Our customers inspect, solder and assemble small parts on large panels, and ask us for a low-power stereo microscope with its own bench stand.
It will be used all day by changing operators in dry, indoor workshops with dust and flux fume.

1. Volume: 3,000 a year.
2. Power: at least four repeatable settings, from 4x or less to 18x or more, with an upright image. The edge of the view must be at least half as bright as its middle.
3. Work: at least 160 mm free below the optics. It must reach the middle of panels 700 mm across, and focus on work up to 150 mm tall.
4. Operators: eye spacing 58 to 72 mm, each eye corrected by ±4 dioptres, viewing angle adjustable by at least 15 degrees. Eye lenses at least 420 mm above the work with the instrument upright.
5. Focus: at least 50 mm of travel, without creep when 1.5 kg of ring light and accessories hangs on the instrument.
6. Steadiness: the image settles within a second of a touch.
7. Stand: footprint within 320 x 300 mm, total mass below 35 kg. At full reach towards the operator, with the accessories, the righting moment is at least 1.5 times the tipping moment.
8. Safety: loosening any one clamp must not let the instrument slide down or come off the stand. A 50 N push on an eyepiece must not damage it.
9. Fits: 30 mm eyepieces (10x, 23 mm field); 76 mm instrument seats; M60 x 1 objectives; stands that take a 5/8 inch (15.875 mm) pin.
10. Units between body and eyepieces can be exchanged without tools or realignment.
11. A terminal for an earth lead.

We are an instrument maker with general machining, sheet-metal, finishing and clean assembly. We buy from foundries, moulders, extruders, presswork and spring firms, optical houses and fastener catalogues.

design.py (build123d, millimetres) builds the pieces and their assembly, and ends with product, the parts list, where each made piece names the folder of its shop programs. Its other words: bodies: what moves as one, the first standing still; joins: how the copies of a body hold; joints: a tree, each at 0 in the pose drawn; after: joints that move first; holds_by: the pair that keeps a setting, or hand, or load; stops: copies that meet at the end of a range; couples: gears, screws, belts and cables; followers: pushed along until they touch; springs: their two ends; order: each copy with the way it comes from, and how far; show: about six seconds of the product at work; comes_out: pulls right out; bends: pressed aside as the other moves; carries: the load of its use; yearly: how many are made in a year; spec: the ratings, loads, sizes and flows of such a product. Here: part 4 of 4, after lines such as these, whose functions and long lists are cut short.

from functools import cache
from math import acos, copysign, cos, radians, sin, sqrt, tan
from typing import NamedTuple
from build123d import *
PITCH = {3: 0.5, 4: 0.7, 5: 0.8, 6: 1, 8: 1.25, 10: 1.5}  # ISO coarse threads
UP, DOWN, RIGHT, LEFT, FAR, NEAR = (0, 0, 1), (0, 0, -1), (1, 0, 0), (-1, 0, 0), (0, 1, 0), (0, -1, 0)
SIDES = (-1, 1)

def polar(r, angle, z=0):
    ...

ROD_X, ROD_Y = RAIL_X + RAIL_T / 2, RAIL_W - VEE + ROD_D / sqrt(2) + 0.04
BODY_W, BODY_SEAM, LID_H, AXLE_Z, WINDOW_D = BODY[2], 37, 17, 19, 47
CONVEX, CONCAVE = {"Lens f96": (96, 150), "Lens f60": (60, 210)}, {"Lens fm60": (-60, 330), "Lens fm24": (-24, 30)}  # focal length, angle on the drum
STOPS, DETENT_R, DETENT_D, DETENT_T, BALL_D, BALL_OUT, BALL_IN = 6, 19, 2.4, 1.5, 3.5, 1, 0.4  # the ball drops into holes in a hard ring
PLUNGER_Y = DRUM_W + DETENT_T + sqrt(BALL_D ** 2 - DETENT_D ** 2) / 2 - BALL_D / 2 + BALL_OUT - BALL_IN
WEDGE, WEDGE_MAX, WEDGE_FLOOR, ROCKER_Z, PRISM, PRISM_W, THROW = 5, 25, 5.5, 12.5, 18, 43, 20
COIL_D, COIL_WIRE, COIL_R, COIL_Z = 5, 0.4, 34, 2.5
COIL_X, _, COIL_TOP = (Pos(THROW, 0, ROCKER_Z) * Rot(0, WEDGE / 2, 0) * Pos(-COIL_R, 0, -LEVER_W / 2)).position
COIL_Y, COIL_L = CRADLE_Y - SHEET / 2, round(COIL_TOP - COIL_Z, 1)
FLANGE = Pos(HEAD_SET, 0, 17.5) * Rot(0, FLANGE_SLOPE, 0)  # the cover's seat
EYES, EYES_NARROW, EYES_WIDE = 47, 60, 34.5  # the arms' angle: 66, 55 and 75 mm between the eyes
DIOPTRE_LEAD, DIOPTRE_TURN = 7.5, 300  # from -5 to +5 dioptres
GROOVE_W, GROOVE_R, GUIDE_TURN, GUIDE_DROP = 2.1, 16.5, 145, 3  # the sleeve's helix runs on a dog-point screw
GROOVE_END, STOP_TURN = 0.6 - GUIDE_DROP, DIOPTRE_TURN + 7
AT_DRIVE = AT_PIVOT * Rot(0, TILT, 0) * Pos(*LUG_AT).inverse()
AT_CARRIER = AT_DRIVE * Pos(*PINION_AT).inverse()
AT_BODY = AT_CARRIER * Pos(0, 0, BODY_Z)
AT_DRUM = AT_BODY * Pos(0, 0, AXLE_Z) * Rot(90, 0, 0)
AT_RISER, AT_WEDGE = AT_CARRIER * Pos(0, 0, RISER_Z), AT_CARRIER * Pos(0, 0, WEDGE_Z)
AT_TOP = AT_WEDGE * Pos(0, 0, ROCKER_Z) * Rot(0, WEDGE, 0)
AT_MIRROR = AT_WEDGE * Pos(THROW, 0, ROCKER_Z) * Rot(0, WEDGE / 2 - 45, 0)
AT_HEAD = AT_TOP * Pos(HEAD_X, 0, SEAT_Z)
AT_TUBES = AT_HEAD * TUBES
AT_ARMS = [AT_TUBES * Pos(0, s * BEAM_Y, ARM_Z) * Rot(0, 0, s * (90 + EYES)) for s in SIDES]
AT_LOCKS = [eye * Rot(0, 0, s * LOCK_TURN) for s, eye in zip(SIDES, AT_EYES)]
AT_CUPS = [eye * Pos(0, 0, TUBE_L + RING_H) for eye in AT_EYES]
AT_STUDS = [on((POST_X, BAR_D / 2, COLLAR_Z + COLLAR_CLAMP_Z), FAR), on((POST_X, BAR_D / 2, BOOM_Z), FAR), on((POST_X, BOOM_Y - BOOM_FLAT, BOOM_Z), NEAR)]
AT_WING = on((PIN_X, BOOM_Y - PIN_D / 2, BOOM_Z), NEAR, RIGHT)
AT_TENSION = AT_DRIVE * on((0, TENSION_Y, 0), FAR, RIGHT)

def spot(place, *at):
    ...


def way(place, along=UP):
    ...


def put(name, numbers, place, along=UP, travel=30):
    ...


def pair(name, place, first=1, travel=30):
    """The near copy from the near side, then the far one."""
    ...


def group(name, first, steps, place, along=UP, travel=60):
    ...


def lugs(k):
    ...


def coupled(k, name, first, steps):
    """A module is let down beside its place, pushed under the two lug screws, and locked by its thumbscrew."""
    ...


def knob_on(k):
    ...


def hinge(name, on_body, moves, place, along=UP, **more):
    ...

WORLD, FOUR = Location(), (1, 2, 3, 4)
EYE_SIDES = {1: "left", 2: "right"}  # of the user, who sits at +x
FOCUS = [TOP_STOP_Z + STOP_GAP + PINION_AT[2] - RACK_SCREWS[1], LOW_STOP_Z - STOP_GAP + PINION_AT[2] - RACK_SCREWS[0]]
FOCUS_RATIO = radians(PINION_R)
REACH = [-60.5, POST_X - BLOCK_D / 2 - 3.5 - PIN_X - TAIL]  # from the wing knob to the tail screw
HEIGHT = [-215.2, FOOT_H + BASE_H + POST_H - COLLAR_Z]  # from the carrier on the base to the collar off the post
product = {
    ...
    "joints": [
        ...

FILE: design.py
        hinge("focus knob", "drive", "pinion", AT_DRIVE, NEAR, range=[z / FOCUS_RATIO for z in FOCUS], holds_by=["Thrust washer-1", "Friction washer-1"]),
        {**hinge("tension", "pinion", "tension", AT_TENSION, range=[-200, 0]), "type": "screw", "pitch": PITCH[8]},
        {"name": "focus", "type": "slide", "on": "drive", "moves": "carrier", "at": spot(AT_DRIVE, ROD_X, 0, 0), "axis": way(AT_DRIVE), "range": FOCUS},

        hinge("changer", "carrier", "drum", AT_DRUM, holds_by=["Plunger ball-1", "Detent ring-1"]),
        {"name": "detent", "type": "slide", "on": "carrier", "moves": "ball", "at": spot(AT_BODY, DETENT_R, PLUNGER_Y, AXLE_Z), "axis": FAR, "range": [-BALL_IN, BALL_OUT - BALL_IN]},
        hinge("wedge", "carrier", "head", AT_TOP, FAR, range=[0, WEDGE_MAX - WEDGE], holds_by=["Wedge shim-3", "Wedge top-1"], flexes="Bellows-1"),  # it turns on two trunnions, and the bellows only follows
        hinge("mirror", "carrier", "mirror", AT_MIRROR, FAR, range=[0, (WEDGE_MAX - WEDGE) / 2]),
        *[hinge(f"{side} eye", "head", f"{side} arm", AT_ARMS[k - 1], (0, 0, SIDES[k - 1]), range=[EYES_WIDE - EYES, EYES_NARROW - EYES], holds_by=[f"Arm spring-{k}", f"Arm nut-{k}"]) for k, side in EYE_SIDES.items()],
        *[{**hinge(f"{side} dioptre", f"{side} arm", f"{side} sleeve", AT_CUPS[k - 1], range=[0, DIOPTRE_TURN]), "type": "screw", "pitch": DIOPTRE_LEAD} for k, side in EYE_SIDES.items()],  # self-locking, in damping grease
    ],
    "stops": [
        {"joint": "focus", "at": FOCUS[0], "between": ["Rack screw-2", "Upper stop screw-1"]},
        {"joint": "focus", "at": FOCUS[1], "between": ["Rack screw-1", "Lower stop screw-1"]},
        {"joint": "tension", "at": 0, "between": ["Tension ring-1", "Knob-5"]},
        {"joint": "height", "at": HEIGHT[0], "between": ["Carrier-1", "Base-1"]},
        {"joint": "reach", "at": REACH[0], "between": ["Wing knob-1", "Cross block-1"]},
        {"joint": "reach", "at": REACH[1], "between": ["Tail screw-1", "Cross block-1"]},
        *[{"joint": "wedge", "at": at, "between": ["Wedge top-1", "Wedge base-1"]} for at in (0, WEDGE_MAX - WEDGE)],
        {"joint": "left eye", "at": EYES_WIDE - EYES, "between": ["Prism arm-1", "Plate screw-1"]},
        {"joint": "left eye", "at": EYES_NARROW - EYES, "between": ["Prism arm-1", "Arm stop screw-1"]},
        *[{"joint": f"{side} dioptre", "at": at, "between": [f"{a}-{k}", f"{b}-{k}"]} for k, side in EYE_SIDES.items()
          for at, a, b in ((0, "Dioptre sleeve", "Eyepiece barrel"), (DIOPTRE_TURN, "Stop pin", "Guide screw"))],
    ],
    "couples": [
        {"follows": "focus", "drive": "focus knob", "ratio": FOCUS_RATIO, "between": ["Rack-1", "Pinion-1"]},
        {"follows": "right eye", "drive": "left eye", "ratio": 1, "between": ["Arm gear-2", "Arm gear-1"]},
    ],
    "followers": [{"joint": "detent", "between": ["Plunger ball-1", "Detent ring-1"], "toward": -1}, {"joint": "mirror", "between": ["Mirror cradle-1", "Lever pin-1"], "toward": 1}],
    "springs": [{"copy": "Mirror spring-1", "from": ["carrier", spot(AT_WEDGE, COIL_X, COIL_Y, COIL_Z)], "to": ["mirror", spot(AT_WEDGE, COIL_X, COIL_Y, COIL_Z + COIL_L)]}],
    "bends": [["Focus spring-4", "Tension ring-1"]],
    "order": [
        {"put": ["Base-1"]}, put("Foot", FOUR, WORLD, DOWN), put("Post", [1], WORLD), put("Post screw", [1], WORLD, DOWN, 50),
        put("Collar", [1], WORLD, UP, 260), put("Cross block", [1], WORLD, UP, 220), put("Post cap", [1], WORLD),
        put("Boom", [1], WORLD, RIGHT, 260), put("Tail screw", [1], WORLD, NEAR), put("Key screw", [1], WORLD, DOWN),
        *[step for k, place in enumerate(AT_STUDS, 1) for step in group(f"clamp {k}", f"Clamp stud-{k}", knob_on(k), place)],
        *group("knuckle", "Knuckle-1", [put("Tilt bolt", [1], WORLD, NEAR, 40)], WORLD, DOWN),
        put("Safety washer", [1], WORLD), put("Safety screw", [1], WORLD), put("Tilt lining", [1], WORLD, FAR),
        *group("wing", "Wing stud-1", [put("Wing knob", [1], AT_WING)], AT_WING),
        *group("drive", "Focus housing-1", [
            put("Guide rod", [1, 2], AT_DRIVE, UP, 120),
            *group("slide", "Carrier-1", [put("Rail", [1], AT_DRIVE, LEFT), put("Rail screw", FOUR, AT_DRIVE, LEFT), put("Rack", [1], AT_DRIVE, LEFT), put("Rack screw", [1, 2], AT_DRIVE, LEFT),
                                          put("Earth thumbscrew", [1], AT_DRIVE), put("Earth screw", [1], AT_DRIVE)], AT_DRIVE, DOWN, 130),
            put("Rod screw", [1], AT_DRIVE, NEAR), put("Rod screw", [2, 3], AT_DRIVE, FAR), put("Upper stop screw", [1], AT_DRIVE, NEAR, 50), put("Lower stop screw", [1], AT_DRIVE, FAR, 50), put("Grease plug", [1], AT_DRIVE, LEFT),
            put("Pinion", [1], AT_DRIVE, NEAR, 120),
            *[step for name in ("Pinion bush", "Friction washer", "Thrust washer") for step in pair(name, AT_DRIVE, travel=55)], put("Focus nut", [1], AT_DRIVE, NEAR, 45)], WORLD, FAR, 120),
        put("Tilt lining", [2], WORLD, FAR), put("Tilt plate", [1], WORLD, FAR), {"put": ["Lever insert-1", "Tilt lever-1"], "from": FAR, "travel": 30},
        *[put("Focus spring", [k], AT_DRIVE, FAR, 45) for k in FOUR], *group("tension", "Tension ring-1", [put("Focus nut", [2], AT_TENSION)], AT_TENSION, travel=45), *knob_on(4), *knob_on(5),
        *group("changer", "Changer housing-1", [
            put("Mount ring", [1], AT_BODY, DOWN), put("Mount screw", FOUR, AT_BODY, UP, 50), *pair("Drum bush", AT_BODY),
            *group("drum", "Drum-1", [
                put("Detent ring", [1], AT_DRUM, DOWN), put("Detent screw", [1, 2], AT_DRUM, DOWN), *[put(name, [1, 2], AT_DRUM, polar(1, a)) for name, (f, a) in CONVEX.items()],
                *[step for n, (name, (f, a)) in enumerate(CONCAVE.items()) for k in (1, 2)
                  for step in group(f"cell {2 * n + k}", f"Lens cell-{2 * n + k}", [put(name, [k], AT_DRUM, polar(1, a))], AT_DRUM, polar(1, a), 30)]], AT_BODY),
            *pair("Bearing sleeve", AT_BODY), *pair("Drum axle", AT_BODY, travel=40), put("Axle screw", [1, 2], AT_BODY), {"put": ["Plunger body-1", "Plunger ball-1"], "from": FAR, "travel": 30},
            *group("lid", "Changer lid-1", [put("Socket ring", [1], AT_BODY), put("Socket screw", FOUR, AT_BODY, DOWN, 40), *lugs(0)], AT_BODY),
            put("Lid screw", [1, 3], AT_BODY, NEAR), put("Lid screw", [2, 4], AT_BODY, FAR), *pair("Changer knob", AT_BODY, travel=40), *pair("Knob screw", AT_BODY)], AT_BODY, UP, 160),
        put("Carrier screw", [1], AT_CARRIER, NEAR),
        *group("objective", "Objective barrel-1", [put("Objective lens", [1], AT_BODY), put("Retainer", [1], AT_BODY)], AT_BODY, DOWN),
        *coupled(0, "riser", "Riser-1", [
            put("Socket ring", [2], AT_RISER), put("Socket screw", range(5, 9), AT_RISER, DOWN, 60), *lugs(1),
            *group("floor", "Riser floor-1", [put("Glass rod", [1, 2], AT_RISER)], AT_RISER, DOWN), put("Floor screw", FOUR, AT_RISER, DOWN)]),
        *coupled(1, "wedge", "Wedge base-1", [
            put("Mirror spring", [1], AT_WEDGE), *group("mirror", "Mirror cradle-1", [put("Mirror", [1], AT_MIRROR)], AT_WEDGE), *pair("Mirror pin", AT_WEDGE), put("Wedge prism", [1], AT_WEDGE),
            *pair("Wedge shim", AT_WEDGE), put("Wedge top", [1], AT_TOP, UP, 50), *pair("Wedge shim", AT_TOP, 3), *[step for k in (1, 3, 5, 7) for step in pair("Wedge spring", AT_TOP, k)],
            *pair("Trunnion screw", AT_TOP), put("Lever pin", [1], AT_TOP, FAR), *lugs(2), put("Bellows", [1], AT_WEDGE, DOWN, 40)]),
        *coupled(2, "head", "Head chassis-1", [
            put("Tube lens", [1, 2], AT_HEAD, DOWN), put("Roof prism", [1, 2], AT_HEAD),
            *group("arms", "Arm plate-1", [
                put("Arm stop screw", [1], AT_TUBES),
                *[step for k, side in EYE_SIDES.items() for step in group(f"{side} prism", f"Prism arm-{k}", [put("Rhomboid prism", [k], AT_TUBES), put("Arm gear", [k], AT_TUBES, DOWN)], AT_TUBES)],
                put("Arm spring", [1, 2], AT_TUBES, DOWN), put("Arm nut", [1, 2], AT_TUBES, DOWN)], AT_TUBES),
            put("Plate screw", [1, 2], AT_TUBES, UP, 40), put("Arm lid", [1, 2], AT_TUBES), put("Arm lid screw", FOUR, AT_TUBES),
            put("Head cover", [1], AT_HEAD * FLANGE, UP, 70), put("Cover screw", FOUR, AT_HEAD * FLANGE, DOWN), put("Eyepiece tube", [1, 2], AT_TUBES)]),
        *[step for k, side in EYE_SIDES.items() for step in (
            *group(f"{side} eyepiece", f"Eyepiece barrel-{k}", [
                *group(f"{side} sleeve", f"Dioptre sleeve-{k}", [put("Stop pin", [k], AT_CUPS[k - 1], polar(1, GUIDE_TURN - STOP_TURN)), put("Eyepiece doublet", [k], AT_TUBES), put("Eye lens", [k], AT_TUBES)], AT_TUBES),
                put("Guide screw", [k], AT_CUPS[k - 1], polar(1, GUIDE_TURN))], AT_TUBES),
            put("Lock screw", [k], AT_LOCKS[k - 1], RIGHT))],
    ],
    "show": [
        {"move": {"reach clamp": 90, "swing clamp": 90}, "seconds": 0.5},
        {"move": {"reach": 60, "swing": -20}, "seconds": 1.2},
        {"move": {"reach clamp": 0, "swing clamp": 0}, "seconds": 0.5},
        {"move": {"wedge": 12, "left eye": -12}, "seconds": 1},
        {"move": {"focus knob": 340}, "seconds": 1.2},
        {"move": {"focus knob": -120}, "seconds": 1},
        {"move": {"changer": 120, "left dioptre": 150, "right dioptre": 180}, "seconds": 1.2},
    ],
    "carries": [{"on": ["Objective barrel-1"], "newtons": 15}],  # a ring light and accessories, which bring the focus drive to its rated 5 kg
    "spec": {"work": [{"drive": "focus knob", "by": "hand", "out": "focus", "travel": 50, "newtons": 49}], "mates": [["Mount ring-1", "M60x1"]],
             "loads": [{"joint": "focus knob", "newton_metres": 3.5}, {"joint": "incline clamp", "newton_metres": 5}, {"on": "Eyepiece tube-1", "newtons": 50, "way": DOWN}]},
}
